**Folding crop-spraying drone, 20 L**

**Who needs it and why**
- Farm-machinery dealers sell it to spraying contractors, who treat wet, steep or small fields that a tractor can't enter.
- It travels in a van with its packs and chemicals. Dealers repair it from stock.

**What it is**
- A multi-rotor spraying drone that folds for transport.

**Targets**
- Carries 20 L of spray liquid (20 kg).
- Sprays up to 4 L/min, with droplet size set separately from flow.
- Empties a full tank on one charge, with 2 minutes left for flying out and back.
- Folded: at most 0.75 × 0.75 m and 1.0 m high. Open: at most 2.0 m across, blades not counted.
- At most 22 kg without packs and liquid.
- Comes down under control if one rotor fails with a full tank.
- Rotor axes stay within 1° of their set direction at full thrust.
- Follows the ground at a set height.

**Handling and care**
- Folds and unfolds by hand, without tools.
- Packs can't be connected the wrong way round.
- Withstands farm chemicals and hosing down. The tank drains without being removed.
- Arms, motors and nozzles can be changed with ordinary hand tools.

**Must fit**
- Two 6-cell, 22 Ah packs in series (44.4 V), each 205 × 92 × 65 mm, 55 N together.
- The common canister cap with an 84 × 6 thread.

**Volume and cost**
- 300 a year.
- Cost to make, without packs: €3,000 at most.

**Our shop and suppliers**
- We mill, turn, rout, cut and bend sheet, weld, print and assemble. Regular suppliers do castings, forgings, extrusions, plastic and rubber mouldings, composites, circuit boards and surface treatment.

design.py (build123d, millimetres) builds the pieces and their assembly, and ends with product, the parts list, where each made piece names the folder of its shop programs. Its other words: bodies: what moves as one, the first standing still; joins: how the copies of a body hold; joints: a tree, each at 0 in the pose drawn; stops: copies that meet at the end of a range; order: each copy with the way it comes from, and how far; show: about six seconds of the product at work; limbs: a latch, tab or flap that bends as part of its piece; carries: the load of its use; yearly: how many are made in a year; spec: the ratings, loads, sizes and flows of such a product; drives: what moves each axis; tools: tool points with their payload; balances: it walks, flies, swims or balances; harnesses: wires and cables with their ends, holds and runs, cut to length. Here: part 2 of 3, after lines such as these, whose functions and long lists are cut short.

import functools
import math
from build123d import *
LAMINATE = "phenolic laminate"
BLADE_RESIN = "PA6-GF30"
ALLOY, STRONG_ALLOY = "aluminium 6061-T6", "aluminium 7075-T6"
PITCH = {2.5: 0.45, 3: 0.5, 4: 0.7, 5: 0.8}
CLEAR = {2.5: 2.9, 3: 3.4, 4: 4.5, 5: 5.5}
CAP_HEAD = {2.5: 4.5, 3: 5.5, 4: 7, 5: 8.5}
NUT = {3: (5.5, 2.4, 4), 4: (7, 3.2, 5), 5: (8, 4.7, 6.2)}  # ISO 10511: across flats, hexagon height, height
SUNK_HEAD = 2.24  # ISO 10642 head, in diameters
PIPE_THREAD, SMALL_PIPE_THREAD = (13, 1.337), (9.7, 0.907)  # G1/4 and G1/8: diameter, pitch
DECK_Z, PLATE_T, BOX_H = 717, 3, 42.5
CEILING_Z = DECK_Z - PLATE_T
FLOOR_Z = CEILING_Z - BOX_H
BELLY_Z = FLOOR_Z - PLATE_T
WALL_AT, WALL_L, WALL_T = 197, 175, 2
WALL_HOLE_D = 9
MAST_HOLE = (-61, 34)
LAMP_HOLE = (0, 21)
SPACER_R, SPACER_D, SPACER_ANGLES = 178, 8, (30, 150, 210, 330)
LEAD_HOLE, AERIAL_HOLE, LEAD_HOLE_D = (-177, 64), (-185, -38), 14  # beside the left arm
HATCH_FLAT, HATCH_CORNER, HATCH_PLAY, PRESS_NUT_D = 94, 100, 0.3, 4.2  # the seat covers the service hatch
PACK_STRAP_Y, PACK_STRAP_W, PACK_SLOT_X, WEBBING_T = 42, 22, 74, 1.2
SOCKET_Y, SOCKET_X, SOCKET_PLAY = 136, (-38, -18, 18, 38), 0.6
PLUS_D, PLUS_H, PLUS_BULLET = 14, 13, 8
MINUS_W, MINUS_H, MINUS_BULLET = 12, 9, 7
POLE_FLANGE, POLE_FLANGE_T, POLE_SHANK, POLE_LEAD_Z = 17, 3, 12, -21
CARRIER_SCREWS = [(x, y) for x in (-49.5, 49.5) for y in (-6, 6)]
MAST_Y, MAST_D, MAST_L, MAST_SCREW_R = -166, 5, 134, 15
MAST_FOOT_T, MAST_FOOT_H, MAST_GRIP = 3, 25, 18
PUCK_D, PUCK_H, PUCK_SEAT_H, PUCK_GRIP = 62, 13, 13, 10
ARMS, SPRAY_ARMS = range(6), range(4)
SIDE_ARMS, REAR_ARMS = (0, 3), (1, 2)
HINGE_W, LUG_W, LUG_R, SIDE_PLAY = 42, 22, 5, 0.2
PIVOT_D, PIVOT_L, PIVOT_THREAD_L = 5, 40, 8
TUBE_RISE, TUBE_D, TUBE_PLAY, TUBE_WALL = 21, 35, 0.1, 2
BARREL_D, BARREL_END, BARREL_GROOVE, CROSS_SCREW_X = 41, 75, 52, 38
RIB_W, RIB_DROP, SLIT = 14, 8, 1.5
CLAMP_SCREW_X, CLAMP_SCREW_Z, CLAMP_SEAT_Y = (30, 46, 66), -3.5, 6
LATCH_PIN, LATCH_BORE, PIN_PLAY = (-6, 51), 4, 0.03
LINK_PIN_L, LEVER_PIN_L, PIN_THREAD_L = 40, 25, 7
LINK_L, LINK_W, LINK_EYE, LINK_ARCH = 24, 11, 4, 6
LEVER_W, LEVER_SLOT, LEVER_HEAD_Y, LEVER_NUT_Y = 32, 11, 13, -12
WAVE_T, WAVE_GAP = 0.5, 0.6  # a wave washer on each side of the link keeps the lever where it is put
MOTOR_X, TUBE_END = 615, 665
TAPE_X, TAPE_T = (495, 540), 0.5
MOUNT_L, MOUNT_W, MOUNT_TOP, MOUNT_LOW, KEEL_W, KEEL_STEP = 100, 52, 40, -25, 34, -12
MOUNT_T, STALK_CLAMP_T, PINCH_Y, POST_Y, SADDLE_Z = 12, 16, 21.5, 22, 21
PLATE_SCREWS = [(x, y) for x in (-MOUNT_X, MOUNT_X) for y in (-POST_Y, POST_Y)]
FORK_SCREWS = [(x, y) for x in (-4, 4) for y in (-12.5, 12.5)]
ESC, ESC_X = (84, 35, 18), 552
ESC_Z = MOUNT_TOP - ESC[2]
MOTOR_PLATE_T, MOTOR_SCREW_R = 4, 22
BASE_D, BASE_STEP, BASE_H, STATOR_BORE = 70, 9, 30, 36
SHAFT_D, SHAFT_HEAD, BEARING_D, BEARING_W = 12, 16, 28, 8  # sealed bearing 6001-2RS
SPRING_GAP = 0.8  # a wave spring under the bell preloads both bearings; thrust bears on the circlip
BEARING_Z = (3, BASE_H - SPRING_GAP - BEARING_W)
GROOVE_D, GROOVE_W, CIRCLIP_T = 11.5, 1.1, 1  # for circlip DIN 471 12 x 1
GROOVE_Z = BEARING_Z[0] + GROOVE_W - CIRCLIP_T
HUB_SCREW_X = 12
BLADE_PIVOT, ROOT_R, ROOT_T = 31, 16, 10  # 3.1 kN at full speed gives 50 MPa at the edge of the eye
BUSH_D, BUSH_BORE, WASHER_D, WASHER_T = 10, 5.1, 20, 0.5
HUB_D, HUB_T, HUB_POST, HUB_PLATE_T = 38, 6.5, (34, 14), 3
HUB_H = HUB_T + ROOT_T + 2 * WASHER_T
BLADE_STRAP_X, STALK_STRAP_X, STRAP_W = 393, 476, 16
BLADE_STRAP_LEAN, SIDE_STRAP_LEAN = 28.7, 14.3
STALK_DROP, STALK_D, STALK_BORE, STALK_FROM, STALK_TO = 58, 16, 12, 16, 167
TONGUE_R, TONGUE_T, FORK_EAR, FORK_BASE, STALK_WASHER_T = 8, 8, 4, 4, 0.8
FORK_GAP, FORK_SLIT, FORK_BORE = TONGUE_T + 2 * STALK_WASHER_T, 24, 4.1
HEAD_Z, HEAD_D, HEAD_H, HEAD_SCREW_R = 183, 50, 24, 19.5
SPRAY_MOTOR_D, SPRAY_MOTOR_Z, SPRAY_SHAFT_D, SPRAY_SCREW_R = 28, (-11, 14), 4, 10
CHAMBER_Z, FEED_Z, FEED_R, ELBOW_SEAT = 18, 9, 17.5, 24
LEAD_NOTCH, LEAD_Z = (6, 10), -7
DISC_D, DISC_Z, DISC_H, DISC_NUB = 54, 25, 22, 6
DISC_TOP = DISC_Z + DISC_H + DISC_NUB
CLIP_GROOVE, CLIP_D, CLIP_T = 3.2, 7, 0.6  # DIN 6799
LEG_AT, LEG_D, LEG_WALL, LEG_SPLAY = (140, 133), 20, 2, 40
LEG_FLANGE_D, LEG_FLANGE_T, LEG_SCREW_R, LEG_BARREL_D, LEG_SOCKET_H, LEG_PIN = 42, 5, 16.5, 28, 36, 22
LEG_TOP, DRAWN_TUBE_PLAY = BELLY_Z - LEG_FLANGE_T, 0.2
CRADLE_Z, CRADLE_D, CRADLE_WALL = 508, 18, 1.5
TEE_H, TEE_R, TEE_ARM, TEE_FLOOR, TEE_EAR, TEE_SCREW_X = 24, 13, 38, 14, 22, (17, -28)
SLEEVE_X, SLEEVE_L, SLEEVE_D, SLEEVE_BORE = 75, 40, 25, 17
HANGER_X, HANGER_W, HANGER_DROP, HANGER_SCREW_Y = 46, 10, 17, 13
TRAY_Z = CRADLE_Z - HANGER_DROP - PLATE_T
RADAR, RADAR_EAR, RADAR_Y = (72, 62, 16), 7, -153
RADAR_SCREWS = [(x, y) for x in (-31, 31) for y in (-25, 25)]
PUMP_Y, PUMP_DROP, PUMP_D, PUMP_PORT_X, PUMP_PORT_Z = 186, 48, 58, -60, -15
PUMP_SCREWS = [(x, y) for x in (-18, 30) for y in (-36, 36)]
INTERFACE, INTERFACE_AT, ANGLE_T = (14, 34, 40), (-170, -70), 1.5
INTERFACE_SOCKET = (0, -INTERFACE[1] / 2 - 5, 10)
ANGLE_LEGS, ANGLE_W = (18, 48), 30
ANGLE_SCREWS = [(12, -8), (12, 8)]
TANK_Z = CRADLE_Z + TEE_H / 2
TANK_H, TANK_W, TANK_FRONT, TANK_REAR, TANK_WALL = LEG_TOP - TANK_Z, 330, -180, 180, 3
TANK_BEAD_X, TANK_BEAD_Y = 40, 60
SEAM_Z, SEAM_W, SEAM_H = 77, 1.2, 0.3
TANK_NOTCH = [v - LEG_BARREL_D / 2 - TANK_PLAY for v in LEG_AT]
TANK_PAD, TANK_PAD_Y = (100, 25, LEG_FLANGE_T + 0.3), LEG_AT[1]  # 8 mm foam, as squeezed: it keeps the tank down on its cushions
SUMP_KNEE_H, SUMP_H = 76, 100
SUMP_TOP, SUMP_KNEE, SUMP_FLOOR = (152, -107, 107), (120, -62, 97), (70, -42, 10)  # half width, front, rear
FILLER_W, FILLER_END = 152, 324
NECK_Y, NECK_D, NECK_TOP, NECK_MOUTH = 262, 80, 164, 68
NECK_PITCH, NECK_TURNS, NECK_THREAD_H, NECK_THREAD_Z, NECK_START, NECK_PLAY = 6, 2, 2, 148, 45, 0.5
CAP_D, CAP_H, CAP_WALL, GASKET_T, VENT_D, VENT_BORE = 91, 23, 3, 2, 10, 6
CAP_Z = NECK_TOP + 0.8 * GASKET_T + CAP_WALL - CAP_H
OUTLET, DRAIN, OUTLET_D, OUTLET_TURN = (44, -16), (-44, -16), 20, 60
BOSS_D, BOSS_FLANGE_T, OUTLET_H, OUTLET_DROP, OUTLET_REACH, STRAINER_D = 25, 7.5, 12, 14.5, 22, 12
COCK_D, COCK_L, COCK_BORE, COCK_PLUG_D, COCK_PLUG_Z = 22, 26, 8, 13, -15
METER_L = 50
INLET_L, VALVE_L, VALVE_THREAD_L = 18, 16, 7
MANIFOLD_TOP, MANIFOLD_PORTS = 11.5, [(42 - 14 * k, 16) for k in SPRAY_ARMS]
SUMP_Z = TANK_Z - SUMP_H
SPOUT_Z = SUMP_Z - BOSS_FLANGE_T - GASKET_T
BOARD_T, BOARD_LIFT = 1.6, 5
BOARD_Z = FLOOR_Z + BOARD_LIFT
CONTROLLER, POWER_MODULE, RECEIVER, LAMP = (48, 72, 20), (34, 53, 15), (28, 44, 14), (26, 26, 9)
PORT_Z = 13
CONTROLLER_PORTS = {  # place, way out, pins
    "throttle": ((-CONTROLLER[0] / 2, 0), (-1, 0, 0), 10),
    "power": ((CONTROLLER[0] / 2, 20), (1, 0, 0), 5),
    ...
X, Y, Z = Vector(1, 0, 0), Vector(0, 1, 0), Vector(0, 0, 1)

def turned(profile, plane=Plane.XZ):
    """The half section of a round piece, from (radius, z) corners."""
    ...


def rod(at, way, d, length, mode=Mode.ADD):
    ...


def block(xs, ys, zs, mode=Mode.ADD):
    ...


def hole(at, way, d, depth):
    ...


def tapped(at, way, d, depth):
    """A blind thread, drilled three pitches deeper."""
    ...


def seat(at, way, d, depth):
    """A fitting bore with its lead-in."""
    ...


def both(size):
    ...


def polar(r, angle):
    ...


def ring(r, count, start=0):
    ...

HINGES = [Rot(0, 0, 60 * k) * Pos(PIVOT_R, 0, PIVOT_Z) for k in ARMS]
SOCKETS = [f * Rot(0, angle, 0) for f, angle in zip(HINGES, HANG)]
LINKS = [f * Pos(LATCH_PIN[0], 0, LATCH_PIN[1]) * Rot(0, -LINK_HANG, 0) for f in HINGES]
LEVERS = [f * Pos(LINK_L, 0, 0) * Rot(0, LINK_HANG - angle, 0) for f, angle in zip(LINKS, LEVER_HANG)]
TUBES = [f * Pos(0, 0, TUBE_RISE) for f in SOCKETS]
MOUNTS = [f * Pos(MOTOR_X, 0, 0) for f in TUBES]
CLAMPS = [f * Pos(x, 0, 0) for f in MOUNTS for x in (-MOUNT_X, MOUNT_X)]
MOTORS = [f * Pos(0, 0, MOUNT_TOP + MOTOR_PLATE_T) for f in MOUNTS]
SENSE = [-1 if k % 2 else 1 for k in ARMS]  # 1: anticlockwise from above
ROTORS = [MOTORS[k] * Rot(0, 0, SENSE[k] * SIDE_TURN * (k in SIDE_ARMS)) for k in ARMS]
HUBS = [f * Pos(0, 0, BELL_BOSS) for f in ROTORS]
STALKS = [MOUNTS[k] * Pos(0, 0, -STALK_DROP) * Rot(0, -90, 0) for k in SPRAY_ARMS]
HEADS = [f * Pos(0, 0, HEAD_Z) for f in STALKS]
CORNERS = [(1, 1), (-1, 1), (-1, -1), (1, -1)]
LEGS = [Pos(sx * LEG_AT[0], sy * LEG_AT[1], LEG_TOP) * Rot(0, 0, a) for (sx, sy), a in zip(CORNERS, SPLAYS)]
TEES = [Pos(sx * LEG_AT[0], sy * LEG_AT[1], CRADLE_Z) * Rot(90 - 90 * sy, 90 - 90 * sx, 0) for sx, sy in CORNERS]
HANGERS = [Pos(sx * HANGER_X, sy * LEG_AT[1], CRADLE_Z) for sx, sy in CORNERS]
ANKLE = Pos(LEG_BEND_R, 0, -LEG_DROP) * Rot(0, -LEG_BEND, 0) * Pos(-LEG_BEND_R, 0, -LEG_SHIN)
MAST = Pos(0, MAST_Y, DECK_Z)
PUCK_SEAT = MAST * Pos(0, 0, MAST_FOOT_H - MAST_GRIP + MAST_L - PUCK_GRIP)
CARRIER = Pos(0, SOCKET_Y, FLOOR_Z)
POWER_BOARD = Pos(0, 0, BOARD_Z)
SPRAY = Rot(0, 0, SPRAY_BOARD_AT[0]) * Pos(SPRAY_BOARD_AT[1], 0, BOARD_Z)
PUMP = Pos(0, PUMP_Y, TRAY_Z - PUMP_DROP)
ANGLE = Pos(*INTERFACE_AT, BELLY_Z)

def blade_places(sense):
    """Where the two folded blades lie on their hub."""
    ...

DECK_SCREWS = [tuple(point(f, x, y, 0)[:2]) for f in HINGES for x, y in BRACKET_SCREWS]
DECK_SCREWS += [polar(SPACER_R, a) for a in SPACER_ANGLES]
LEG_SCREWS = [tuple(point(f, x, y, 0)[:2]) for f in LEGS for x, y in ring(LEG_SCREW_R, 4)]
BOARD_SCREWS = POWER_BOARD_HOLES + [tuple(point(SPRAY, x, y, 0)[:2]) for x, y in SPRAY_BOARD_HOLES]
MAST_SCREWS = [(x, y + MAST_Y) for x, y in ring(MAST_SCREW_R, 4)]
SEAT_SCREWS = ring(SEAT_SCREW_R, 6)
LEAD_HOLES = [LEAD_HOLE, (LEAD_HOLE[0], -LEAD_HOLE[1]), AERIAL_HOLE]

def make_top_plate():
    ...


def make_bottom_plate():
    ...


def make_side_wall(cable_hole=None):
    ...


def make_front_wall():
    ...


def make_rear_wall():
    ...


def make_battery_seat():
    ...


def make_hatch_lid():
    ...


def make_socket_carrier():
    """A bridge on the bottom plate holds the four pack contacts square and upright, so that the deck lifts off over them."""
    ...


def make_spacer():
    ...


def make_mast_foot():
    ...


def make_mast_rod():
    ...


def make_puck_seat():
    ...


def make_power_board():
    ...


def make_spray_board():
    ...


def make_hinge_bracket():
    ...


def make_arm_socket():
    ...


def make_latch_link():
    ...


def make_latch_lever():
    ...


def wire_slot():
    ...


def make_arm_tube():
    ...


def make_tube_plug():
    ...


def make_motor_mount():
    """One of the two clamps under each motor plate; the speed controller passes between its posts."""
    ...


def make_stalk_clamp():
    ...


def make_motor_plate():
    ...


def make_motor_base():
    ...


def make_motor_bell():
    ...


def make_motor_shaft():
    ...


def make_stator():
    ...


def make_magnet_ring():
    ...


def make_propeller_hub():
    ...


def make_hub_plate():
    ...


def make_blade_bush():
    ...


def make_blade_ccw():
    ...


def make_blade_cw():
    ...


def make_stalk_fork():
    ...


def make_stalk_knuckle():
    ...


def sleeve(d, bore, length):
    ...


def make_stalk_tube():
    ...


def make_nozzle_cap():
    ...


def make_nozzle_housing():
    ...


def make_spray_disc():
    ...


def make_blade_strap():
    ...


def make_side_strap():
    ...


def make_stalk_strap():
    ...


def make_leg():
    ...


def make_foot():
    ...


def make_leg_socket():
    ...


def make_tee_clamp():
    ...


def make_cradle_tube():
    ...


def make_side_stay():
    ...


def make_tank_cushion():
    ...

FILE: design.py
def make_hanger():
    half = HANGER_SCREW_Y + 4
    with BuildPart() as hanger:
        with BuildSketch(Plane.YZ) as outline:
            Polygon((-half, -HANGER_DROP), (half, -HANGER_DROP), (half, 11.5), (-half, 11.5), align=None)
            fillet(outline.vertices().group_by(Axis.Y)[-1], 2)
        extrude(amount=HANGER_W / 2, both=True)
        seat((HANGER_W / 2, 0, 0), -X, CRADLE_D + DRAWN_TUBE_PLAY, HANGER_W)
        block(both(HANGER_W), (0, half), both(2), Mode.SUBTRACT)
        hole((0, HANGER_SCREW_Y, 0), -Z, CLEAR[3], HANGER_DROP)
        hole((0, HANGER_SCREW_Y, 0), Z, 3, HANGER_DROP)
        tapped((0, -HANGER_SCREW_Y, -HANGER_DROP), Z, 3, 9)
    return hanger.part


def tray(wide, tongue, screws):
    """A plate under a cradle tube: between the two hangers, with a tongue for what it carries."""
    with BuildPart() as plate:
        with BuildSketch() as outline:
            for width, (y0, y1) in (wide, tongue):
                with Locations((0, (y0 + y1) / 2)):
                    Rectangle(width, y1 - y0)
            fillet(outline.vertices(), 3)
            with GridLocations(2 * HANGER_X, 2 * HANGER_SCREW_Y, 2, 2):
                Circle(CLEAR[3] / 2, mode=Mode.SUBTRACT)
            for x, y, d in screws:
                with Locations((x, y)):
                    Circle(CLEAR[d] / 2, mode=Mode.SUBTRACT)
        extrude(amount=PLATE_T)
    return plate.part


def make_radar_plate():
    return tray((110, (-37, 19)), (76, (-51, 0)), [(x, y + RADAR_Y + LEG_AT[1], 3) for x, y in RADAR_SCREWS])


def make_pump_plate():
    return tray((110, (-19, 19)), (78, (0, 98)), [(x, y + PUMP_Y - LEG_AT[1], 4) for x, y in PUMP_SCREWS])


def make_interface_bracket():
    t = ANGLE_T
    with BuildPart() as angle:
        with BuildSketch(Plane.XZ) as section:
            Polygon((0, 0), (0, -ANGLE_LEGS[1]), (t, -ANGLE_LEGS[1]), (t, -t), (ANGLE_LEGS[0], -t), (ANGLE_LEGS[0], 0), align=None)
            fillet(section.vertices().sort_by_distance((t, -t, 0))[0], t)
            fillet(section.vertices().sort_by_distance((0, 0, 0))[0], 2 * t)
        extrude(amount=ANGLE_W / 2, both=True)
        for x, y in ANGLE_SCREWS:
            hole((x, y, 0), -Z, CLEAR[3], t)
    return angle.part


# ---------------------------------------------------------------- tank


def sump_section(sides, z, inset):
    half, front, rear = sides
    with BuildSketch(Plane.XY.offset(z)) as section:
        with Locations((0, (front + rear) / 2)):
            RectangleRounded(2 * (half - inset), rear - front - 2 * inset, 20 - inset)
    return section.sketch


def tank_plan(inset):
    """The tank from above, notched for the four legs."""
    notch_x, notch_y = TANK_NOTCH
    with BuildSketch() as plan:
        Rectangle(TANK_W - 2 * inset, 2 * (notch_y - inset))
        with Locations((0, (TANK_FRONT + TANK_REAR) / 2)):
            Rectangle(2 * (notch_x - inset), TANK_REAR - TANK_FRONT - 2 * inset)
        in_notch = lambda v: abs(v.X) < notch_x + 1 and abs(v.Y) < notch_y + 1
        fillet([v for v in plan.vertices() if not in_notch(v)], 10 - inset)
        fillet([v for v in plan.vertices() if in_notch(v)], 10 + inset)
        with Locations((0, FILLER_END - 110)):
            RectangleRounded(FILLER_W - 2 * inset, 220 - 2 * inset, 55 - inset)
        fillet([v for v in plan.vertices() if abs(v.X) < FILLER_W / 2 + 1 and 0 < v.Y < TANK_REAR + 1], 6 + inset)
    return plan.sketch


def thread_turn(play=0):
    """One turn of the filler neck's thread."""
    root, crest = NECK_D / 2 - 0.4, NECK_D / 2 + NECK_THREAD_H + play
    with BuildPart() as ridge:
        section = turned([(root, -2.1 - play), (crest, -0.7 - play / 2), (crest, 0.7 + play / 2), (root, 2.1 + play)])
        sweep(section, Edge.make_helix(NECK_PITCH, NECK_PITCH, NECK_D / 2), is_frenet=True)
    return ridge.part


@functools.cache
def tank_body(inset=0):
    """The tank's outside, or with inset the room inside it. One level roof lets all air out by the neck."""
    ridge = thread_turn()
    with BuildPart() as sump:  # every facet falls to the outlet and the drain
        loft([
            sump_section(SUMP_TOP, inset + 0.5, 0.7 * inset), sump_section(SUMP_KNEE, 0.7 * inset - SUMP_KNEE_H, 0.8 * inset),
            sump_section(SUMP_FLOOR, inset - SUMP_H, 0.3 * inset),
        ], ruled=True)
        fillet(sump.edges().filter_by(Plane.XY).filter_by_position(Axis.Z, -SUMP_H - 1, -1), 10 - inset)
    with BuildPart() as body:
        extrude(Pos(0, 0, inset) * tank_plan(inset), TANK_H - 2 * inset)
        fillet(body.edges().filter_by(Plane.XY), 6 - inset)
        add(sump.part)
        fillet(body.faces().filter_by(Plane.XY).sort_by(Axis.Z)[1].inner_wires()[0].edges(), 2 + inset)
        rod((0, NECK_Y, NECK_TOP - inset), -Z, NECK_D - 2 * inset, 40)
        fillet(body.edges().filter_by(lambda e: e.is_closed).sort_by(Axis.Z)[-2], 1.5 + inset)
        for sx, sy in CORNERS:  # four beads stiffen the roof, and leave a way for the air along its middle
            start = Vector(sx * TANK_BEAD_X, sy * TANK_BEAD_Y, TANK_H + 37)
            hole(start, sx * X, 2 * (40 + inset), TANK_W)
            add(Solid.make_cone(40 + inset, 35 + inset, 15, Plane(origin=start, x_dir=Z, z_dir=-sx * X)), mode=Mode.SUBTRACT)
        if not inset:
            extrude(Pos(0, 0, SEAM_Z) * tank_plan(-SEAM_H), SEAM_W / 2, both=True)
            for turn in range(NECK_TURNS):
                add(Pos(0, NECK_Y, NECK_THREAD_Z + turn * NECK_PITCH) * Rot(0, 0, NECK_START) * ridge)
    return body.part


def make_tank():
    outside, room = tank_body(), tank_body(TANK_WALL)
    with BuildPart() as tank:
        add(outside)
        add(room, mode=Mode.SUBTRACT)
        hole((0, NECK_Y, NECK_TOP), -Z, NECK_MOUTH, 2 * TANK_WALL)
        for x, y in (OUTLET, DRAIN):
            hole((x, y, -SUMP_H), Z, BOSS_D, 2 * TANK_WALL)
    return tank.part


def make_cap_gasket():
    return sleeve(NECK_D + 2 * NECK_PLAY + 0.8, NECK_MOUTH, GASKET_T)


# ---------------------------------------------------------------- standard parts


def key_socket(top, across, depth):
    with BuildSketch(Plane.XY.offset(top)) as hexagon:
        RegularPolygon(across / 2, 6, major_radius=False)
    extrude(hexagon.sketch, -depth, mode=Mode.SUBTRACT)


@functools.cache
def cap_screw(d, length):
    with BuildPart() as screw:
        rod((0, 0, 0), Z, CAP_HEAD[d], d)
        rod((0, 0, 0), -Z, d, length)
        key_socket(d, 0.8 * d, 0.55 * d)
    return screw.part


@functools.cache
def button_screw(d, length):
    with BuildPart() as screw:
        revolve(turned([(0, -length), (d / 2, -length), (d / 2, 0), (0.95 * d, 0), (0.9 * d, 0.2 * d), (0.4 * d, 0.55 * d), (0, 0.55 * d)]))
        key_socket(0.55 * d, 0.62 * d, 0.35 * d)
    return screw.part


@functools.cache
def sunk_screw(d, length):
    head = SUNK_HEAD * d / 2
    with BuildPart() as screw:
        revolve(turned([(0, -length), (d / 2, -length), (d / 2, d / 2 - head), (head, 0), (0, 0)]))
        key_socket(0, 0.65 * d, 0.44 * d)
    return screw.part


@functools.cache
def set_screw(d, length):
    with BuildPart() as screw:
        rod((0, 0, 0), -Z, d, length)
        key_socket(0, d / 2, 1.5)
    return screw.part


@functools.cache
def lock_nut(d):
    across, body, height = NUT[d]
    with BuildPart() as nut:
        with BuildSketch():
            RegularPolygon(across / 2, 6, major_radius=False)
        extrude(amount=body)
        rod((0, 0, 0), Z, across - 0.4, height)
        hole((0, 0, 0), Z, d, height)
    return nut.part


def make_cross_screw():
    plain = button_screw(3, 5)
    with BuildPart() as screw:
        add(plain)
        rod((0, 0, 0), Z, 6.9, 0.5)
    return screw.part


def shoulder_screw(d, length, thread_l):
    """A ground shoulder, with a thread one size smaller beyond it."""
    with BuildPart() as screw:
        rod((0, 0, 0), Z, 2 * d - 1, d - 1)
        rod((0, 0, 0), -Z, d - PIN_PLAY, length)
        rod((0, 0, 0), -Z, d - 1, length + thread_l)
        key_socket(d - 1, d / 2, 0.44 * d)
    return screw.part


def make_tapping_screw():
    with BuildPart() as screw:
        revolve(turned([(0, -9.5), (1.45, -9.5), (1.45, 0), (2.8, 0), (2.8, 1.2), (1.6, 2.2), (0, 2.2)]))
        key_socket(2.2, 2, 1.3)
    return screw.part


def make_press_nut():
    with BuildPart() as nut:
        rod((0, 0, 0), Z, 5.6, 1.5)
        rod((0, 0, 0), -Z, PRESS_NUT_D + 0.08, 1.5)  # its splines cut 0.2 into the laminate
        hole((0, 0, 1.5), -Z, 3, 3)
    return nut.part


def make_disc_clip():
    with BuildPart() as clip:
        with BuildSketch():
            Circle(CLIP_D / 2)
            Circle(CLIP_GROOVE / 2, mode=Mode.SUBTRACT)
            Rectangle(CLIP_D, 2.7, align=(Align.MIN, Align.CENTER), mode=Mode.SUBTRACT)
        extrude(amount=CLIP_T)
    return clip.part


def make_circlip():
    with BuildPart() as clip:
        with BuildSketch():
            Circle(7.8)
            Circle(GROOVE_D / 2, mode=Mode.SUBTRACT)
            Rectangle(10, 1.5, align=(Align.MIN, Align.CENTER), mode=Mode.SUBTRACT)
        extrude(amount=CIRCLIP_T)
    return clip.part


def grommet(d, wall):
    r = d / 2
    with BuildPart() as rubber:
        revolve(turned([(r - 1, -1), (r + 1.5, -1), (r + 1.5, 0), (r, 0), (r, wall), (r + 1.5, wall), (r + 1.5, wall + 1), (r - 1, wall + 1)]))
    return rubber.part


# ---------------------------------------------------------------- bought units


def case(size, corner=3):
    with BuildPart() as unit:
        with BuildSketch():
            RectangleRounded(*size[:2], corner)
        extrude(amount=size[2])
        chamfer(unit.edges().group_by(Axis.Z)[-1], 1)
    return unit.part


def make_flight_controller():
    body = case(CONTROLLER)
    with BuildPart() as controller:
        add(body)
        for at, out, pins in CONTROLLER_PORTS.values():
            with BuildSketch(Plane((*at, PORT_Z), x_dir=Z, z_dir=out)):
                Rectangle(4.4, 1.25 * pins + 1.5)  # JST GH
            extrude(amount=-3.2, mode=Mode.SUBTRACT)
    return controller.part


def make_speed_controller():
    length, width, height = ESC
    with BuildPart() as esc:
        block((0, length), both(width), (0, height))
        fillet(esc.edges().filter_by(Axis.X), 2)
        for i in range(-3, 4):
            block((5, length - 5), (4 * i - 1, 4 * i + 1), (0, 2.5), Mode.SUBTRACT)
    return esc.part


def make_puck():
    with BuildPart() as puck:
        revolve(turned([(0, 0), (PUCK_D / 2 - 3, 0), (PUCK_D / 2, 3), (PUCK_D / 2, 9), (21, PUCK_H - 0.5), (21, PUCK_H), (0, PUCK_H)]))
        fillet(puck.edges().filter_by(GeomType.CIRCLE).filter_by_position(Axis.Z, 2, 10), 3)
        with BuildSketch(Plane.XY.offset(PUCK_H)):  # the seam round its lid
            Circle(22)
            Circle(21, mode=Mode.SUBTRACT)
        extrude(amount=-1.8, mode=Mode.SUBTRACT)
    return puck.part


def pack_contact(plus, male):
    """A bullet contact in a nylon body, round for plus and square for minus. It is soldered to its lead before it snaps into the body."""
    width, height, bullet = (PLUS_D, PLUS_H, PLUS_BULLET) if plus else (MINUS_W, MINUS_H, MINUS_BULLET)
    with BuildPart() as contact:
        with BuildSketch(Plane.XY.offset(-PLATE_T)):
            Circle(width / 2) if plus else RectangleRounded(width, width, 2)
        extrude(amount=PLATE_T + height)
        for side, corner, low in ((POLE_FLANGE, 2, -PLATE_T - POLE_FLANGE_T), (POLE_SHANK, 1, POLE_LEAD_Z - 7)):
            with BuildSketch(Plane.XY.offset(low)):
                RectangleRounded(side, side, corner)
            extrude(amount=-PLATE_T - low)
        if male:
            hole((0, 0, height), -Z, width - 2, 14)
            rod((0, 0, height - 2), -Z, bullet, 12)
        else:
            seat((0, 0, height), -Z, bullet, 14)
    return contact.part


def make_pack_strap():
    low, lie = WEBBING_T / 2, PLATE_T + WEBBING_T / 2 + 0.3
    loop = [
        (PACK_SLOT_X, 5), (76, 15), (80, 19), (88, 14), (102, lie + 0.5), (116, 6), (123, 17), (106, 30), (78, 31), (55, 25), (28, 12),
        (0, lie + 1), (-30, lie + 1), (-58, 7), (-80, 14), (-105, 14), (-130, 12), (-137, 6), (-126, 2.5),
        (-104, lie + 0.5), (-84, 6), (-77, 4.5), (-73.5, 2),
    ]
    start, end = (PACK_SLOT_X - 4, low), (4 - PACK_SLOT_X, low)
    middle = Edge.make_spline([Vector(p) for p in (start, *loop, end)], [X, X], scale=False)
    with BuildPart() as strap:
        with BuildSketch(Plane.XZ):
            with BuildLine():
                edges = [Spline([middle @ (i / 160) + (middle % (i / 160)).cross(Z) * side for i in range(161)]) for side in both(WEBBING_T)]
                for tip in (0, 1):
                    Line(edges[0] @ tip, edges[1] @ tip)
            make_face()
        extrude(amount=PACK_STRAP_W / 2, both=True)
        block((end[0], start[0]), both(PACK_STRAP_W), (0, WEBBING_T))
        block((-84, -77), both(PACK_STRAP_W + 6), (4.5, 8.5))  # buckles
        block((73, 77), both(PACK_STRAP_W + 6), (8, 17))
    return strap.part


def make_tape_band():
    d, length = TUBE_D - TUBE_PLAY, TAPE_X[1] - TAPE_X[0]
    with BuildPart() as tape:
        rod((TAPE_X[0], 0, 0), X, d + 2 * TAPE_T, length)
        hole((TAPE_X[0], 0, 0), X, d, length)
        wire_slot()
    return tape.part


def make_nozzle_motor():
    back, front = SPRAY_MOTOR_Z
    with BuildPart() as motor:
        rod((0, 0, back), Z, SPRAY_MOTOR_D, front - back)
        hole((0, 0, front), -Z, SPRAY_SHAFT_D + 0.05, front - back - 1)
        hole((0, 0, back + 3), Z, 18, 15)
        for x in (-SPRAY_SCREW_R, SPRAY_SCREW_R):
            hole((x, 0, front), -Z, 2.5, 5.5)
    return motor.part


def make_nozzle_rotor():
    back, top, r = SPRAY_MOTOR_Z[0], DISC_TOP, SPRAY_SHAFT_D / 2 - 0.01
    groove = [(r, top), (CLIP_GROOVE / 2, top), (CLIP_GROOVE / 2, top + CLIP_T + 0.05), (r, top + CLIP_T + 0.05)]
    with BuildPart() as rotor:
        revolve(turned([(0, back + 1.1), (r, back + 1.1), *groove, (r, top + 2), (0, top + 2)]))
        rod((0, 0, back + 3.1), Z, 17.4, 14.8)
        block((-2, 2), (1.5, 3), (top - DISC_NUB + 1, top - 1), Mode.SUBTRACT)  # the set screw's flat, shut at both ends
    return rotor.part


def make_lead_bush():
    width, depth = LEAD_NOTCH
    with BuildPart() as bush:  # comes moulded on the motor's leads, and fills the cap's notch
        block(both(width + 0.2), (14.3, 20), (-depth, 0))
        with BuildSketch(Plane.XZ), Locations((0, LEAD_Z)):
            SlotOverall(4.8, 3.8)
        extrude(amount=-HEAD_D, mode=Mode.SUBTRACT)
    return bush.part


def make_nozzle_elbow():
    with BuildPart() as elbow:
        rod((0, 0, 0), Y, 5, 4)
        rod((0, 0, 0), -Y, 9.5, 14)
        rod((0, -9, 5), -Z, 10.5, 21)
        hole((0, 4, 0), -Y, 2.5, 14)
        hole((0, -9, 1), -Z, 4, 17)
    return elbow.part


def make_radar():
    with BuildPart() as radar:
        with BuildSketch():
            RectangleRounded(*RADAR[:2], 5)
            with Locations(*RADAR_SCREWS):
                Circle(CLEAR[3] / 2, mode=Mode.SUBTRACT)
        extrude(amount=-RADAR[2])
        with BuildSketch(Plane.XY.offset(-RADAR_EAR)), GridLocations(*RADAR[:2], 2, 2):  # the screws' heads lie under corner ears
            RectangleRounded(18, 20, 4)
        extrude(amount=-RADAR[2], mode=Mode.SUBTRACT)
        rod((-12, -RADAR[1] / 2, -7), -Y, 9, 8)
    return radar.part


def make_radar_interface():
    body = case(INTERFACE, 2)
    with BuildPart() as box:
        add(body)
        rod(INTERFACE_SOCKET, Y, 8, 6)  # M8 sensor socket, IEC 61076-2-104
        hole(INTERFACE_SOCKET, Y, 6, 5)
    return box.part


def make_pump_motor():
    with BuildPart() as pump:
        rod((-35, 0, 0), X, PUMP_D, 100)
        fillet(pump.edges().sort_by(Axis.X)[-1], 8)
        block((-28, 40), both(30), (20, PUMP_DROP - 8))
        block((-28, 40), both(88), (PUMP_DROP - 11, PUMP_DROP - 8))
        for x, y in PUMP_SCREWS:
            rod((x, y, PUMP_DROP), -Z, 15, 8)
            hole((x, y, PUMP_DROP), -Z, CLEAR[4], 11)
        hole((-35, 0, 0), X, 8.05, 95)
        hole((-10, 0, 0), X, 37, 55)
        hole((-35, 0, 0), X, 26, 14)
    return pump.part


def make_pump_rotor():
    with BuildPart() as rotor:
        rod((-33, 0, 0), X, 8, 92.9)
        rod((-9.9, 0, 0), X, 36, 54.8)
        rod((-33, 0, 1.5), X, 20, 10)  # the eccentric that works the diaphragm
    return rotor.part


def make_pump_head():
    port = (PUMP_PORT_X, -45, PUMP_PORT_Z)
    with BuildPart() as head:
        with BuildSketch(Plane.YZ.offset(-35)):
            RectangleRounded(60, 60, 10)
        extrude(amount=-46)
        block((-98, -81), both(30), both(34))
        rod(port, Y, 20, 90)
        hole(port, Y, 8, 90)
        for side in (-1, 1):
            hole((PUMP_PORT_X, side * 45, port[2]), -side * Y, 13, 10)
    return head.part


def make_inlet_fitting():
    with BuildPart() as fitting:
        rod((0, 0, 0), -Z, 13, 8)
        rod((0, 0, 0), Z, 19, INLET_L)
        with BuildSketch():
            RegularPolygon(10, 6, major_radius=False)
        extrude(amount=6)
        hole((0, 0, -8), Z, 8, INLET_L + 8)
    return fitting.part


def make_manifold():
    with BuildPart() as manifold:
        rod((0, 0, 0), -Y, 13, 8)
        rod((0, 0, 0), Y, 16, 8)
        block((-10, 52), (7, 25), (-9, MANIFOLD_TOP))
        for x, y in MANIFOLD_PORTS:
            hole((x, y, 0), Z, SMALL_PIPE_THREAD[0], MANIFOLD_TOP)
        hole((-6, 16, 0), X, 8.5, 54)
        hole((0, -8, 0), Y, 8, 24)
    return manifold.part


def make_drip_valve():
    with BuildPart() as valve:  # keeps the tank and each hose from draining through the nozzles, which hang lower
        rod((0, 0, 0), -Z, SMALL_PIPE_THREAD[0], VALVE_THREAD_L)
        rod((0, 0, 0), Z, 11.5, VALVE_L)
        with BuildSketch():
            RegularPolygon(6, 6, major_radius=False, rotation=30)
        extrude(amount=7)
        hole((0, 0, VALVE_L), -Z, 4, VALVE_L + VALVE_THREAD_L)
    return valve.part


def make_outlet_boss():
    with BuildPart() as boss:  # flush with the floor inside
        rod((0, 0, 0), -Z, 40, BOSS_FLANGE_T)
        rod((0, 0, 0), Z, BOSS_D, TANK_WALL)
        hole((0, 0, TANK_WALL), -Z, OUTLET_D, TANK_WALL + BOSS_FLANGE_T)
    return boss.part


def make_drain_cock():
    with BuildPart() as cock:  # empties the tank into a can, for rinsing and before the strainer comes out
        rod((0, 0, 0), Z, OUTLET_D, OUTLET_H)
        rod((0, 0, 0), -Z, 32, 4)
        rod((0, 0, 0), -Z, COCK_D, COCK_L)
        rod((0, 0, -COCK_L), -Z, 11, 10)
        hole((0, 0, OUTLET_H), -Z, COCK_BORE, OUTLET_H + COCK_L + 10)
        hole((7, 0, COCK_PLUG_Z), -X, COCK_PLUG_D, COCK_D)
    return cock.part


def make_drain_plug():
    with BuildPart() as plug:
        rod((6.95, 0, 0), -X, COCK_PLUG_D - 0.04, 24)
        block((-21, -17), both(26), both(6))
        hole((0, -COCK_PLUG_D, 0), Y, COCK_BORE, 2 * COCK_PLUG_D)
    return plug.part


def make_outlet():
    with BuildPart() as elbow:
        rod((0, 0, 0), Z, OUTLET_D, OUTLET_H)
        rod((0, 0, 0), -Z, 32, 4)
        rod((0, 0, 0), -Z, 22, OUTLET_DROP + 11)
        rod((0, 0, -OUTLET_DROP), Y, 19, OUTLET_REACH)
        hole((0, 0, OUTLET_H), -Z, STRAINER_D, 10)
        hole((0, 0, OUTLET_H), -Z, 10, OUTLET_H + OUTLET_DROP + 5)
        hole((0, 0, -OUTLET_DROP), Y, 8, OUTLET_REACH)
        hole((0, OUTLET_REACH, -OUTLET_DROP), -Y, 13, 10)
    return elbow.part


def make_strainer():
    r = STRAINER_D / 2
    with BuildPart() as strainer:  # comes out with the outlet for cleaning
        revolve(turned([(4, -8), (r, -8), (r, 0), (8.5, 0), (8.5, 26), (0, 26), (0, 24), (7, 24), (7, 1.5), (4, 1.5)]))
        for x, y in ring(1, 6):
            for z in (5, 12, 19):
                hole((5 * x, 5 * y, z), (x, y, 0), 5, 5)
    return strainer.part


def make_flow_meter():
    with BuildPart() as meter:
        rod((0, -8, 0), Y, 13, 8)
        rod((0, 0, 0), Y, 19, METER_L)
        rod((-13, 24, 0), X, 30, 26)
        hole((0, -8, 0), Y, 8, METER_L + 8)
        hole((0, METER_L, 0), -Y, PIPE_THREAD[0], 10)
    return meter.part


def make_filler_cap():
    r, bore, inner = CAP_D / 2, NECK_D / 2 + NECK_PLAY, CAP_H - CAP_WALL
    groove = thread_turn(NECK_PLAY)
    with BuildPart() as cap:
        revolve(turned([(bore, 0), (r, 0), (r - 0.5, CAP_H), (0, CAP_H), (0, inner), (bore, inner)], Plane.YZ))
        fillet(cap.edges().sort_by(Axis.Z)[-1], 2)
        for turn in range(-2, NECK_TURNS):  # the groove runs on for a quarter turn more than the thread
            add(Pos(0, 0, NECK_THREAD_Z - CAP_Z + (turn + 0.25) * NECK_PITCH) * Rot(0, 0, 90) * groove, mode=Mode.SUBTRACT)
        with PolarLocations(r - 0.5, 24, 7.5):
            Cone(1.8, 1.2, inner - 1, align=(Align.CENTER, Align.CENTER, Align.MIN))
        hole((0, 0, inner), Z, VENT_D, CAP_WALL)
    return cap.part


def make_vent():
    r, bore = VENT_D / 2, VENT_BORE / 2
    with BuildPart() as vent:
        revolve(turned([
            (bore, -CAP_WALL - 2), (r - 0.5, -CAP_WALL - 2), (r + 0.6, -CAP_WALL), (r, -CAP_WALL), (r, 0), (r + 4, 0), (r + 3, 2), (bore, 2),
        ]))
    return vent.part


# ---------------------------------------------------------------- assembly

UNDER, TO_X, TO_Y, FROM_Y = Rot(180, 0, 0), Rot(0, 90, 0), Rot(-90, 0, 0), Rot(90, 0, 0)  # where a piece's z points
WALLS = [Rot(0, 0, 60 * k) * Pos(0, WALL_T / 2 - WALL_AT, FLOOR_Z) * FROM_Y for k in range(6)]
MODULE_AT = Rot(0, 0, 30) * Pos(145, 0, FLOOR_Z)
RECEIVER_AT = Rot(0, 0, 210) * Pos(140, 0, FLOOR_Z)
LAMP_AT = WALLS[3] * Pos(*LAMP_HOLE, WALL_T)
RADAR_AT = Pos(0, RADAR_Y, TRAY_Z)
INTERFACE_BOX = ANGLE * Pos(-INTERFACE[0] / 2, 0, -ANGLE_LEGS[1])
CAP_AT = Pos(0, NECK_Y, TANK_Z + CAP_Z) * Rot(0, 0, NECK_START)
OUTLET_AT = Pos(*OUTLET, SPOUT_Z) * Rot(0, 0, OUTLET_TURN)  # the elbow swivels aside to take the hose
METER_AT = OUTLET_AT * Pos(0, OUTLET_REACH, -OUTLET_DROP)
DRAIN_AT = Pos(*DRAIN, SPOUT_Z)
DRAIN_PLUG_AT = DRAIN_AT * Pos(0, 0, COCK_PLUG_Z)
HOSE_ENDS = [PUMP * Pos(PUMP_PORT_X, -45, PUMP_PORT_Z) * FROM_Y, METER_AT * Pos(0, METER_L, 0) * TO_Y]
MANIFOLD_AT = PUMP * Pos(PUMP_PORT_X, 45, PUMP_PORT_Z)
VALVES = [MANIFOLD_AT * Pos(x, y, MANIFOLD_TOP) for x, y in MANIFOLD_PORTS]
FORKS = [MOUNTS[k] * Pos(0, 0, -STALK_DROP) for k in SPRAY_ARMS]
STRAP_LEANS = [SIDE_STRAP_LEAN if k in SIDE_ARMS else BLADE_STRAP_LEAN for k in ARMS]
BLADE_STRAPS = [TUBES[k] * Pos(BLADE_STRAP_X, 0, 0) * Rot(0, 0, 90 - 90 * SENSE[k]) * Rot(STRAP_LEANS[k], 0, 0) for k in ARMS]
STALK_STRAPS = [TUBES[k] * Pos(STALK_STRAP_X, 0, 0) for k in SPRAY_ARMS]
BLADES = [[hub * place for place in blade_places(sense)] for hub, sense in zip(HUBS, SENSE)]


def on(frames, piece, *places):
    """Copies of a piece at the same places in each of the frames."""
    return [frame * place * piece for frame in frames for place in places or [Pos()]]


def spots(pattern, z, turn=Rot()):
    return [Pos(x, y, z) * turn for x, y in pattern]


if __name__ == "__main__":
    pivots = [(0, -BLADE_PIVOT), (0, BLADE_PIVOT)]
    pack_sockets = spots([(x, SOCKET_Y) for x in SOCKET_X], DECK_Z)
    beside_link = (LINK_W + WAVE_GAP - WAVE_T) / 2
    fork_side = FORK_GAP / 2 + FORK_EAR
    assembly = Compound(children=[
        Pos(0, 0, BELLY_Z) * make_bottom_plate(),  # Bottom plate-1
        Pos(0, 0, CEILING_Z) * make_top_plate(),  # Top plate-1
        WALLS[0] * make_front_wall(),  # Front wall-1
        WALLS[3] * make_rear_wall(),  # Rear wall-1
        *on(WALLS[1:3] + WALLS[4:], make_side_wall()),  # Side wall
        *on(spots([polar(SPACER_R, a) for a in SPACER_ANGLES], FLOOR_Z), make_spacer()),  # Spacer
        *on(spots(DECK_SCREWS, DECK_Z), sunk_screw(3, 10)),  # Deck screw
        *on(spots(DECK_SCREWS, BELLY_Z, UNDER), button_screw(3, 10)),  # Belly screw
        *on(spots(LEAD_HOLES, BELLY_Z), grommet(LEAD_HOLE_D, PLATE_T)),  # Floor grommet
        WALLS[0] * Pos(*MAST_HOLE, 0) * grommet(WALL_HOLE_D, WALL_T),  # Wall grommet-1
        Pos(0, 0, DECK_Z) * make_battery_seat(),  # Battery seat-1
        Pos(0, 0, CEILING_Z) * make_hatch_lid(),  # Hatch lid-1
        *on(spots(SEAT_SCREWS, DECK_Z + PLATE_T), sunk_screw(3, 10)),  # Seat screw
        *on(spots(SEAT_SCREWS, CEILING_Z, UNDER), make_press_nut()),  # Seat nut
        *on(spots(MAST_SCREWS, CEILING_Z, UNDER), lock_nut(3)),  # Deck nut
        *on(spots([(0, -PACK_STRAP_Y), (0, PACK_STRAP_Y)], DECK_Z), make_pack_strap()),  # Battery strap
        CARRIER * make_socket_carrier(),  # Socket carrier-1
        *on([CARRIER], make_tapping_screw(), *spots(CARRIER_SCREWS, -PLATE_T, UNDER)),  # Carrier screw
        pack_sockets[0] * pack_contact(plus=False, male=True),  # Minus pin-1
        pack_sockets[1] * pack_contact(plus=True, male=False),  # Plus socket-1
        pack_sockets[2] * pack_contact(plus=False, male=False),  # Minus socket-1
        pack_sockets[3] * pack_contact(plus=True, male=True),  # Plus pin-1
        MAST * make_mast_foot(),  # Mast foot-1
        *on(spots(MAST_SCREWS, DECK_Z + MAST_FOOT_T), button_screw(3, 12)),  # Mast screw
        MAST * Pos(0, 0, MAST_FOOT_H - MAST_GRIP) * make_mast_rod(),  # Mast rod-1

        PUCK_SEAT * make_puck_seat(),  # Puck seat-1
        *on([MAST * Pos(0, 0, 11), PUCK_SEAT * Pos(0, 0, 5)], set_screw(3, 3), Pos(0, MAST_D / 2 + 2.95, 0) * TO_Y),  # Mast set screw
        PUCK_SEAT * Pos(0, 0, PUCK_SEAT_H) * make_puck(),  # Satellite puck-1
        POWER_BOARD * make_power_board(),  # Distribution board-1
        SPRAY * make_spray_board(),  # Spray board-1
        *on(spots(BOARD_SCREWS, BELLY_Z, UNDER), button_screw(3, 16)),  # Board screw
        *on(spots(BOARD_SCREWS, FLOOR_Z), sleeve(6, 3.2, BOARD_LIFT)),  # Board spacer
        *on(spots(BOARD_SCREWS, BOARD_Z + BOARD_T), lock_nut(3)),  # Board nut
        POWER_BOARD * Pos(0, 0, BOARD_T) * make_flight_controller(),  # Flight controller-1
        MODULE_AT * case(POWER_MODULE),  # Power module-1
        RECEIVER_AT * case(RECEIVER),  # Receiver-1
        LAMP_AT * case(LAMP),  # Status lamp-1
        *on(HINGES, make_hinge_bracket()),  # Hinge bracket
        *on(SOCKETS, make_arm_socket()),  # Arm socket
        *on(SOCKETS, shoulder_screw(PIVOT_D, PIVOT_L, PIVOT_THREAD_L), Pos(0, HINGE_W / 2, 0) * TO_Y),  # Pivot screw
        *on(SOCKETS, lock_nut(4), Pos(0, -HINGE_W / 2, 0) * FROM_Y),  # Pivot nut
        *on(SOCKETS, cap_screw(3, 12), *spots([(x, CLAMP_SEAT_Y) for x in CLAMP_SCREW_X], CLAMP_SCREW_Z, TO_Y)),  # Socket clamp screw
        *on(TUBES, make_cross_screw(), Pos(CROSS_SCREW_X, BARREL_D / 2, 0) * TO_Y, Pos(CROSS_SCREW_X, -BARREL_D / 2, 0) * FROM_Y),  # Cross screw
        *on(LINKS, make_latch_link()),  # Latch link
        *on(LINKS, shoulder_screw(LATCH_BORE, LINK_PIN_L, PIN_THREAD_L), Pos(0, -HINGE_W / 2, 0) * FROM_Y),  # Link screw
        *on(LINKS, lock_nut(3), Pos(0, HINGE_W / 2, 0) * TO_Y),  # Link nut
        *on(LEVERS, make_latch_lever()),  # Latch lever
        *on(LEVERS, shoulder_screw(LATCH_BORE, LEVER_PIN_L, PIN_THREAD_L), Pos(0, LEVER_HEAD_Y, 0) * TO_Y),  # Lever screw
        *on(LEVERS, lock_nut(3), Pos(0, LEVER_NUT_Y, 0) * FROM_Y * Rot(0, 0, 30)),  # Lever nut
        *on(LEVERS, sleeve(9, 4.3, WAVE_T), Pos(0, beside_link, 0) * TO_Y, Pos(0, -beside_link, 0) * FROM_Y),  # Wave washer
        *on(TUBES, make_arm_tube()),  # Arm tube
        *on(TUBES, make_tube_plug(), Pos(TUBE_END, 0, 0) * TO_X),  # Tube plug
        *on(TUBES, make_tape_band()),  # Tape band
        *on(CLAMPS, make_motor_mount()),  # Motor mount
        *on(CLAMPS, cap_screw(4, 20), Pos(0, PINCH_Y, KEEL_STEP) * UNDER),  # Mount clamp screw
        *on(CLAMPS, button_screw(3, 10), Pos(0, -MOUNT_W / 2, 0) * FROM_Y),  # Locating screw
        *on(TUBES, make_speed_controller(), Pos(ESC_X, 0, ESC_Z)),  # Speed controller
        *on(MOUNTS, make_motor_plate(), Pos(0, 0, MOUNT_TOP)),  # Motor plate
        *on(MOTORS, button_screw(3, 10), *spots(PLATE_SCREWS, 0)),  # Plate screw
        *on(MOUNTS, sunk_screw(4, 12), *spots(ring(MOTOR_SCREW_R, 4, 45), MOUNT_TOP, UNDER)),  # Motor screw
        *on(MOTORS, make_motor_base()),  # Motor base
        *on(MOTORS, make_stator(), Pos(0, 0, BASE_STEP)),  # Motor stator
        *on(MOTORS, sleeve(BEARING_D, 17.6, BEARING_W), *[Pos(0, 0, z) for z in BEARING_Z]),  # Bearing outer ring
        *on(MOTORS, sleeve(17.1, SHAFT_D, BEARING_W), *[Pos(0, 0, z) for z in BEARING_Z]),  # Bearing inner ring
        *on(MOTORS, make_motor_shaft()),  # Motor shaft
        *on(MOTORS, make_circlip(), Pos(0, 0, GROOVE_Z - GROOVE_W)),  # Circlip
        *on(MOTORS, sleeve(16.5, SHAFT_D + 0.2, SPRING_GAP), Pos(0, 0, BASE_H - SPRING_GAP)),  # Bearing spring
        *on(ROTORS, make_motor_bell()),  # Motor bell
        *on(ROTORS, make_magnet_ring(), Pos(0, 0, BASE_STEP - 1)),  # Magnet ring
        *on(HUBS, make_propeller_hub()),  # Propeller hub
        *on(HUBS, make_hub_plate(), Pos(0, 0, HUB_H)),  # Hub plate
        *on(HUBS, cap_screw(4, 30), *spots(ring(HUB_SCREW_X, 2), HUB_H + HUB_PLATE_T)),  # Hub screw
        *on(HUBS, sunk_screw(5, 30), *spots(pivots, 0, UNDER)),  # Blade screw
        *on(HUBS, lock_nut(5), *spots(pivots, HUB_H + HUB_PLATE_T)),  # Blade nut
        *on(HUBS, make_blade_bush(), *spots(pivots, HUB_T + WASHER_T)),  # Blade bush
        *on(HUBS, sleeve(WASHER_D, 5.3, WASHER_T), *spots(pivots, HUB_T), *spots(pivots, HUB_H - WASHER_T)),  # Blade washer
        *on(sum(BLADES[0::2], []), make_blade_ccw()),  # Blade CCW
        *on(sum(BLADES[1::2], []), make_blade_cw()),  # Blade CW
        *on([BLADE_STRAPS[k] for k in ARMS if k not in SIDE_ARMS], make_blade_strap()),  # Blade strap
        *on([BLADE_STRAPS[k] for k in SIDE_ARMS], make_side_strap()),  # Side strap
        *on([MOUNTS[k] for k in SPRAY_ARMS], make_stalk_clamp()),  # Stalk clamp
        *on([MOUNTS[k] for k in SPRAY_ARMS], cap_screw(4, 20), Pos(0, PINCH_Y, KEEL_STEP) * UNDER),  # Stalk clamp screw
        *on(FORKS, make_stalk_fork()),  # Stalk fork
        *on(FORKS, cap_screw(3, 10), *spots(FORK_SCREWS, STALK_DROP + MOUNT_LOW - FORK_BASE, UNDER)),  # Fork screw
        *on(FORKS, cap_screw(4, 25), Pos(0, fork_side, 0) * TO_Y),  # Stalk screw
        *on(FORKS, lock_nut(4), Pos(0, -fork_side, 0) * FROM_Y),  # Stalk nut
        *on(FORKS, sleeve(15, 4.3, STALK_WASHER_T), Pos(0, TONGUE_T / 2, 0) * TO_Y, Pos(0, -TONGUE_T / 2, 0) * FROM_Y),  # Stalk washer
        *on(STALKS, make_stalk_knuckle()),  # Stalk knuckle
        *on(STALKS, make_stalk_tube(), Pos(0, 0, STALK_FROM)),  # Stalk tube
        *on(STALK_STRAPS, make_stalk_strap()),  # Stalk strap
        *on(HEADS, make_nozzle_cap()),  # Nozzle cap
        *on(HEADS, make_lead_bush()),  # Lead bush
        *on(HEADS, make_nozzle_housing()),  # Nozzle housing
        *on(HEADS, cap_screw(3, 10), *spots(ring(HEAD_SCREW_R, 2), -4, UNDER)),  # Nozzle screw
        *on(HEADS, make_nozzle_motor()),  # Nozzle motor
        *on(HEADS, make_nozzle_rotor()),  # Nozzle rotor
        *on(HEADS, sleeve(6, 2.7, 0.5), *spots(ring(SPRAY_SCREW_R, 2), CHAMBER_Z)),  # Sealing washer
        *on(HEADS, cap_screw(2.5, 8), *spots(ring(SPRAY_SCREW_R, 2), CHAMBER_Z + 0.5)),  # Nozzle motor screw
        *on(HEADS, sleeve(8.2, SPRAY_SHAFT_D - 0.02, 3), Pos(0, 0, HEAD_H - 3)),  # Shaft seal
        *on(HEADS, make_nozzle_elbow(), Pos(0, -ELBOW_SEAT, FEED_Z)),  # Nozzle elbow
        *on(HEADS[0::2], make_spray_disc(), Pos(0, 0, DISC_Z)),  # Purple disc
        *on(HEADS[1::2], make_spray_disc(), Pos(0, 0, DISC_Z)),  # Red disc
        *on(HEADS, set_screw(3, 4), Pos(0, 5.5, DISC_TOP - DISC_NUB / 2) * TO_Y),  # Disc set screw
        *on(HEADS, make_disc_clip(), Pos(0, 0, DISC_TOP)),  # Disc clip
        *on(LEGS, make_leg_socket()),  # Leg socket
        *on(spots(LEG_SCREWS, FLOOR_Z), cap_screw(4, 8)),  # Leg socket screw
        *on(LEGS, button_screw(4, 8), Pos(LEG_BARREL_D / 2, 0, -LEG_PIN) * TO_X),  # Leg screw
        *on(LEGS, make_leg()),  # Leg
        *on(LEGS, make_foot(), ANKLE),  # Foot
        *on(TEES, make_tee_clamp()),  # Tee clamp
        *on(TEES, cap_screw(3, 20), Pos(TEE_SCREW_X[0], RIB_W / 2, 0) * TO_Y),  # Tee clamp screw
        *on(TEES[:2], make_side_stay(), Pos(TEE_SCREW_X[0], -RIB_W / 2, 0) * FROM_Y),  # Side stay
        *on(TEES, cap_screw(3, 30), Pos(TEE_SCREW_X[1], TEE_H / 2 - 0.2, 0) * TO_Y),  # Cradle screw
        *on(TEES, lock_nut(3), Pos(TEE_SCREW_X[1], 0.2 - TEE_H / 2, 0) * FROM_Y),  # Cradle nut
        *on(spots([(0, LEG_AT[1]), (0, -LEG_AT[1])], CRADLE_Z), make_cradle_tube()),  # Cradle tube
        *on(spots([(sx * SLEEVE_X - SLEEVE_L / 2, sy * LEG_AT[1]) for sx, sy in CORNERS], CRADLE_Z, TO_X), make_tank_cushion()),  # Tank cushion
        *on(HANGERS, make_hanger()),  # Hanger
        *on(HANGERS, cap_screw(3, 30), Pos(0, HANGER_SCREW_Y, TRAY_Z - CRADLE_Z) * UNDER),  # Hanger clamp screw
        *on(HANGERS, cap_screw(3, 10), Pos(0, -HANGER_SCREW_Y, TRAY_Z - CRADLE_Z) * UNDER),  # Hanger screw
        Pos(0, -LEG_AT[1], TRAY_Z) * make_radar_plate(),  # Radar plate-1
        RADAR_AT * make_radar(),  # Terrain radar-1
        *on([RADAR_AT], cap_screw(3, 16), *spots(RADAR_SCREWS, -RADAR_EAR, UNDER)),  # Radar screw
        *on([RADAR_AT], lock_nut(3), *spots(RADAR_SCREWS, PLATE_T)),  # Radar nut
        ANGLE * make_interface_bracket(),  # Interface bracket-1
        INTERFACE_BOX * make_radar_interface(),  # Radar interface-1
        *on([ANGLE], button_screw(3, 10), *spots(ANGLE_SCREWS, -ANGLE_T, UNDER)),  # Interface screw
        *on([ANGLE], lock_nut(3), *spots(ANGLE_SCREWS, PLATE_T)),  # Interface nut
        Pos(0, LEG_AT[1], TRAY_Z) * make_pump_plate(),  # Pump plate-1
        PUMP * make_pump_motor(),  # Pump motor-1
        PUMP * make_pump_rotor(),  # Pump rotor-1
        PUMP * make_pump_head(),  # Pump head-1
        *on([PUMP], cap_screw(4, 20), *spots(PUMP_SCREWS, PUMP_DROP - 11, UNDER)),  # Pump screw
        *on([PUMP], lock_nut(4), *spots(PUMP_SCREWS, PUMP_DROP + PLATE_T)),  # Pump nut
        *on(HOSE_ENDS, make_inlet_fitting()),  # Inlet fitting
        MANIFOLD_AT * make_manifold(),  # Manifold-1
        *on(VALVES, make_drip_valve()),  # Drip valve
        Pos(0, 0, TANK_Z) * make_tank(),  # Tank-1
        Pos(0, NECK_Y, TANK_Z + NECK_TOP) * make_cap_gasket(),  # Cap gasket-1
        CAP_AT * make_filler_cap(),  # Filler cap-1
        CAP_AT * Pos(0, 0, CAP_H) * make_vent(),  # Vent plug-1
        *on(spots([(0, -TANK_PAD_Y), (0, TANK_PAD_Y)], BELLY_Z, UNDER), case(TANK_PAD)),  # Tank pad
        *on(spots([OUTLET, DRAIN], SUMP_Z), make_outlet_boss()),  # Outlet boss
        OUTLET_AT * make_outlet(),  # Tank outlet-1
        *on([OUTLET_AT, DRAIN_AT], sleeve(32, OUTLET_D + 0.2, 2.5)),  # Outlet gasket
        DRAIN_AT * make_drain_cock(),  # Drain cock-1
        DRAIN_PLUG_AT * make_drain_plug(),  # Drain plug-1
        OUTLET_AT * Pos(0, 0, OUTLET_H) * make_strainer(),  # Strainer-1
        METER_AT * make_flow_meter(),  # Flow meter-1
    ])


# ---------------------------------------------------------------- pieces

CARBON, BLACK, GREY, WEBBING = "#26282c plastic", "#18191b anodised aluminium", "#737880 anodised aluminium", "#23262b fabric"


def made(names, material, finish, **more):
    return {n: {"folder": n.lower().replace(" ", "_"), "material": material, "finish": finish, **more} for n in names}


def bought(name, material, finish, grams=None, **more):
    return {"bought": name, "material": material, "finish": finish, **({"grams": grams} if grams else {}), **more}


def thread(male, d, pitch, start, end):
    return {"male": male, "d": d, "pitch": pitch, "from": list(start), "to": list(end)}


STANDARD = {  # every screw without a lock nut is set in medium-strength thread locker
    "ISO10642 M3x10": ["Deck screw", "Seat screw"],
    "ISO10642 M4x12": ["Motor screw"],
    "ISO7380 M3x10": ["Belly screw", "Plate screw", "Locating screw", "Interface screw"],
    "ISO7380 M3x12": ["Mast screw"],
    "ISO7380 M3x16": ["Board screw"],
    "ISO7380 M4x8": ["Leg screw"],
    "ISO4762 M2.5x8": ["Nozzle motor screw"],
    "ISO4762 M3x10": ["Fork screw", "Nozzle screw", "Hanger screw"],
    "ISO4762 M3x12": ["Socket clamp screw"],
    "ISO4762 M3x20": ["Tee clamp screw"],
    "ISO4762 M3x16": ["Radar screw"],
    "ISO4762 M3x30": ["Cradle screw", "Hanger clamp screw"],
    "ISO4762 M4x8": ["Leg socket screw"],
    "ISO4762 M4x20": ["Mount clamp screw", "Stalk clamp screw", "Pump screw"],
    "ISO4762 M4x25": ["Stalk screw"],
    "ISO4762 M4x30": ["Hub screw"],
    "TAPPING 2.9x9.5": ["Carrier screw"],
    "ISO4026 M3x3": ["Mast set screw"],
    "ISO4026 M3x4": ["Disc set screw"],
    "ISO10511 M3": ["Deck nut", "Board nut", "Cradle nut", "Radar nut", "Interface nut", "Link nut", "Lever nut"],
    "ISO10511 M4": ["Pivot nut", "Stalk nut", "Pump nut"],
    "ISO7040 M5": ["Blade nut"],
    "DIN137 M4": ["Wave washer"],
    "DIN6799 3.2": ["Disc clip"],
}
ROTOR_MOTOR = "frameless outrunner motor 8320, 36N40P, 120 rpm/V, 44 V, 39 A without end, 70 A peak"
# At 5 L/min and 12000 rpm each disc asks 0.019 N m for the liquid and 0.002 for its seal
NOZZLE_MOTOR = "DC motor 28 x 25, brushless with built-in driver and servo-pulse speed wire, 44 V 44 W, 12000 rpm"
PUMP_UNIT = "DC motor 44 V 40 W with diaphragm pump, 5 L/min, and pressure switch"
DRAIN_COCK = "quarter-turn drain valve M20 x 1.5, bore 8, with hose tail; its seals hold it by friction"

PIECES = {
    **made(["Top plate", "Battery seat"], LAMINATE, "#3c3f47 plastic"),
    **made(["Bottom plate", "Front wall", "Rear wall", "Side wall", "Hatch lid", "Radar plate", "Pump plate", "Stalk tube"],
        LAMINATE, CARBON),
    **made(["Arm tube"], "carbon fibre", CARBON),  # 90 GPa lengthwise; a glass ply outside and sealed cuts protect the clamps
    **made(["Socket carrier"], "PA12", "black plastic"),
    **made(["Hinge bracket", "Arm socket", "Latch lever", "Blade bush"], ALLOY, GREY),
    **made(["Latch link", "Mast rod"], STRONG_ALLOY, GREY),
    **made(["Spacer", "Side stay", "Mast foot", "Puck seat", "Motor mount", "Motor plate", "Motor base", "Motor bell",
        "Propeller hub", "Hub plate"], ALLOY, BLACK),
    **made(["Stalk clamp", "Stalk fork", "Stalk knuckle", "Nozzle cap", "Nozzle housing", "Leg socket", "Leg", "Tee clamp",
        "Cradle tube", "Hanger"], ALLOY, BLACK),
    **made(["Interface bracket"], "aluminium 5052-H32", BLACK),
    **made(["Motor shaft"], "stainless steel 303", "stainless steel"),
    **made(["Blade CCW", "Blade CW"], BLADE_RESIN, "#17191a plastic"),
    **made(["Purple disc"], ALLOY, "#b040d8 anodised aluminium", folder="spray_disc"),
    **made(["Red disc"], ALLOY, "#e0202a anodised aluminium", folder="spray_disc"),
    **made(["Tube plug", "Foot", "Tank cushion", "Cap gasket"], "rubber EPDM", "black rubber"),
    **made(["Blade strap", "Side strap", "Stalk strap"], "fabric", WEBBING),
    # Both boards are coated once soldered, with their connectors masked
    **made(["Distribution board"], "FR4", "black"),
    **made(["Spray board"], "FR4", "green"),
    **made(["Tank"], "HDPE", "#f8ec08 plastic"),
    **{name: {"bought": size, "finish": "stainless steel"} for size, names in STANDARD.items() for name in names},
    "Blade screw": {"bought": "ISO10642 M5x30", "finish": "zinc steel"},  # class 10.9, locked in the hub; its nut sets the friction
    "Cross screw": bought("flanged button head screw M3 x 5", "stainless steel 304", "stainless steel",
        threads=[thread(True, 3, PITCH[3], (0, 0, 0), (0, 0, -5))]),
    "Blade washer": bought("nylon washer 5.3 x 20 x 0.5", "PA6", "black plastic"),
    "Stalk washer": bought("nylon washer 4.3 x 15 x 0.8", "PA6", "black plastic"),
    "Sealing washer": {"bought": "NYLON M2.5"},
    "Bearing outer ring": {"bought": "BEARING 6001"},  # the 2RS C3 kind: sealed, and with clearance for the tight seat
    "Bearing inner ring": {"bought": "BEARING 6001"},
    "Circlip": bought("circlip DIN 471 12 x 1", "stainless spring steel 301", "stainless steel", flexible=True),
    "Bearing spring": bought("wave spring washer 12.2 x 16.5, 1.5 high when free, 40 N at 0.8", "stainless spring steel 301", "stainless steel"),
    **{
        name: bought(f"shoulder screw {d} x {length}, M{d - 1}, class 12.9", "alloy steel 42CrMo4", "zinc steel",
            threads=[thread(True, d - 1, PITCH[d - 1], (0, 0, -length), (0, 0, -length - tail))])
        for name, d, length, tail in (
            ("Pivot screw", PIVOT_D, PIVOT_L, PIVOT_THREAD_L),
            ("Link screw", LATCH_BORE, LINK_PIN_L, PIN_THREAD_L), ("Lever screw", LATCH_BORE, LEVER_PIN_L, PIN_THREAD_L),
        )
    },
    "Seat nut": bought("knurled broaching nut M3 for laminate", "stainless steel 303", "stainless steel",
        threads=[thread(False, 3, PITCH[3], (0, 0, 1.5), (0, 0, -1.5))]),
    "Tank pad": bought("self-adhesive EPDM foam strip 100 x 25 x 8", "foam", "black rubber"),
    "Board spacer": bought("nylon spacer 3.2 x 6 x 5", "PA6", "white plastic"),
    "Floor grommet": bought("grommet 14 x 3", "rubber EPDM", "black rubber"),
    "Wall grommet": bought("grommet 9 x 2", "rubber EPDM", "black rubber"),
    "Lead bush": bought("slide-in cable grommet 6 x 10", "rubber EPDM", "black rubber"),
    "Battery strap": bought("hook-and-loop strap 22 x 600 with buckles", "fabric", "#3f454e fabric", 20),
    "Tape band": bought("self-adhesive cloth tape 45 mm", "fabric", "#535e6b fabric", 2),
    **{
        f"{pole} {kind}": bought(f"single-pole panel connector, {contact} {kind}, 250 A, 500 A for 10 s", "brass C360", finish, 18)
        for pole, contact, finish in (  # in nylon bodies
            ("Plus", f"round, {PLUS_BULLET} mm anti-spark", "#e8283a plastic"), ("Minus", f"square, {MINUS_BULLET} mm", "black plastic"),
        )
        for kind in ("pin", "socket")
    },
    "Satellite puck": bought("GNSS receiver with compass, CAN, 5 V 0.5 W", "ASA", "white plastic", 45),
    "Flight controller": bought("agricultural flight controller with IMU and barometer, 5 V 4 W", ALLOY, BLACK, 87),
    "Power module": bought("power module 12 to 100 V in, 5 V 3 A out, with pack voltage monitor", ALLOY, BLACK, 41),
    "Receiver": bought("radio receiver and data link 2.4 GHz, 5 V 1 W", "ABS", "black plastic", 20),
    "Status lamp": bought("RGB status lamp module 5 V 0.5 W", "PC", "black plastic", 13),
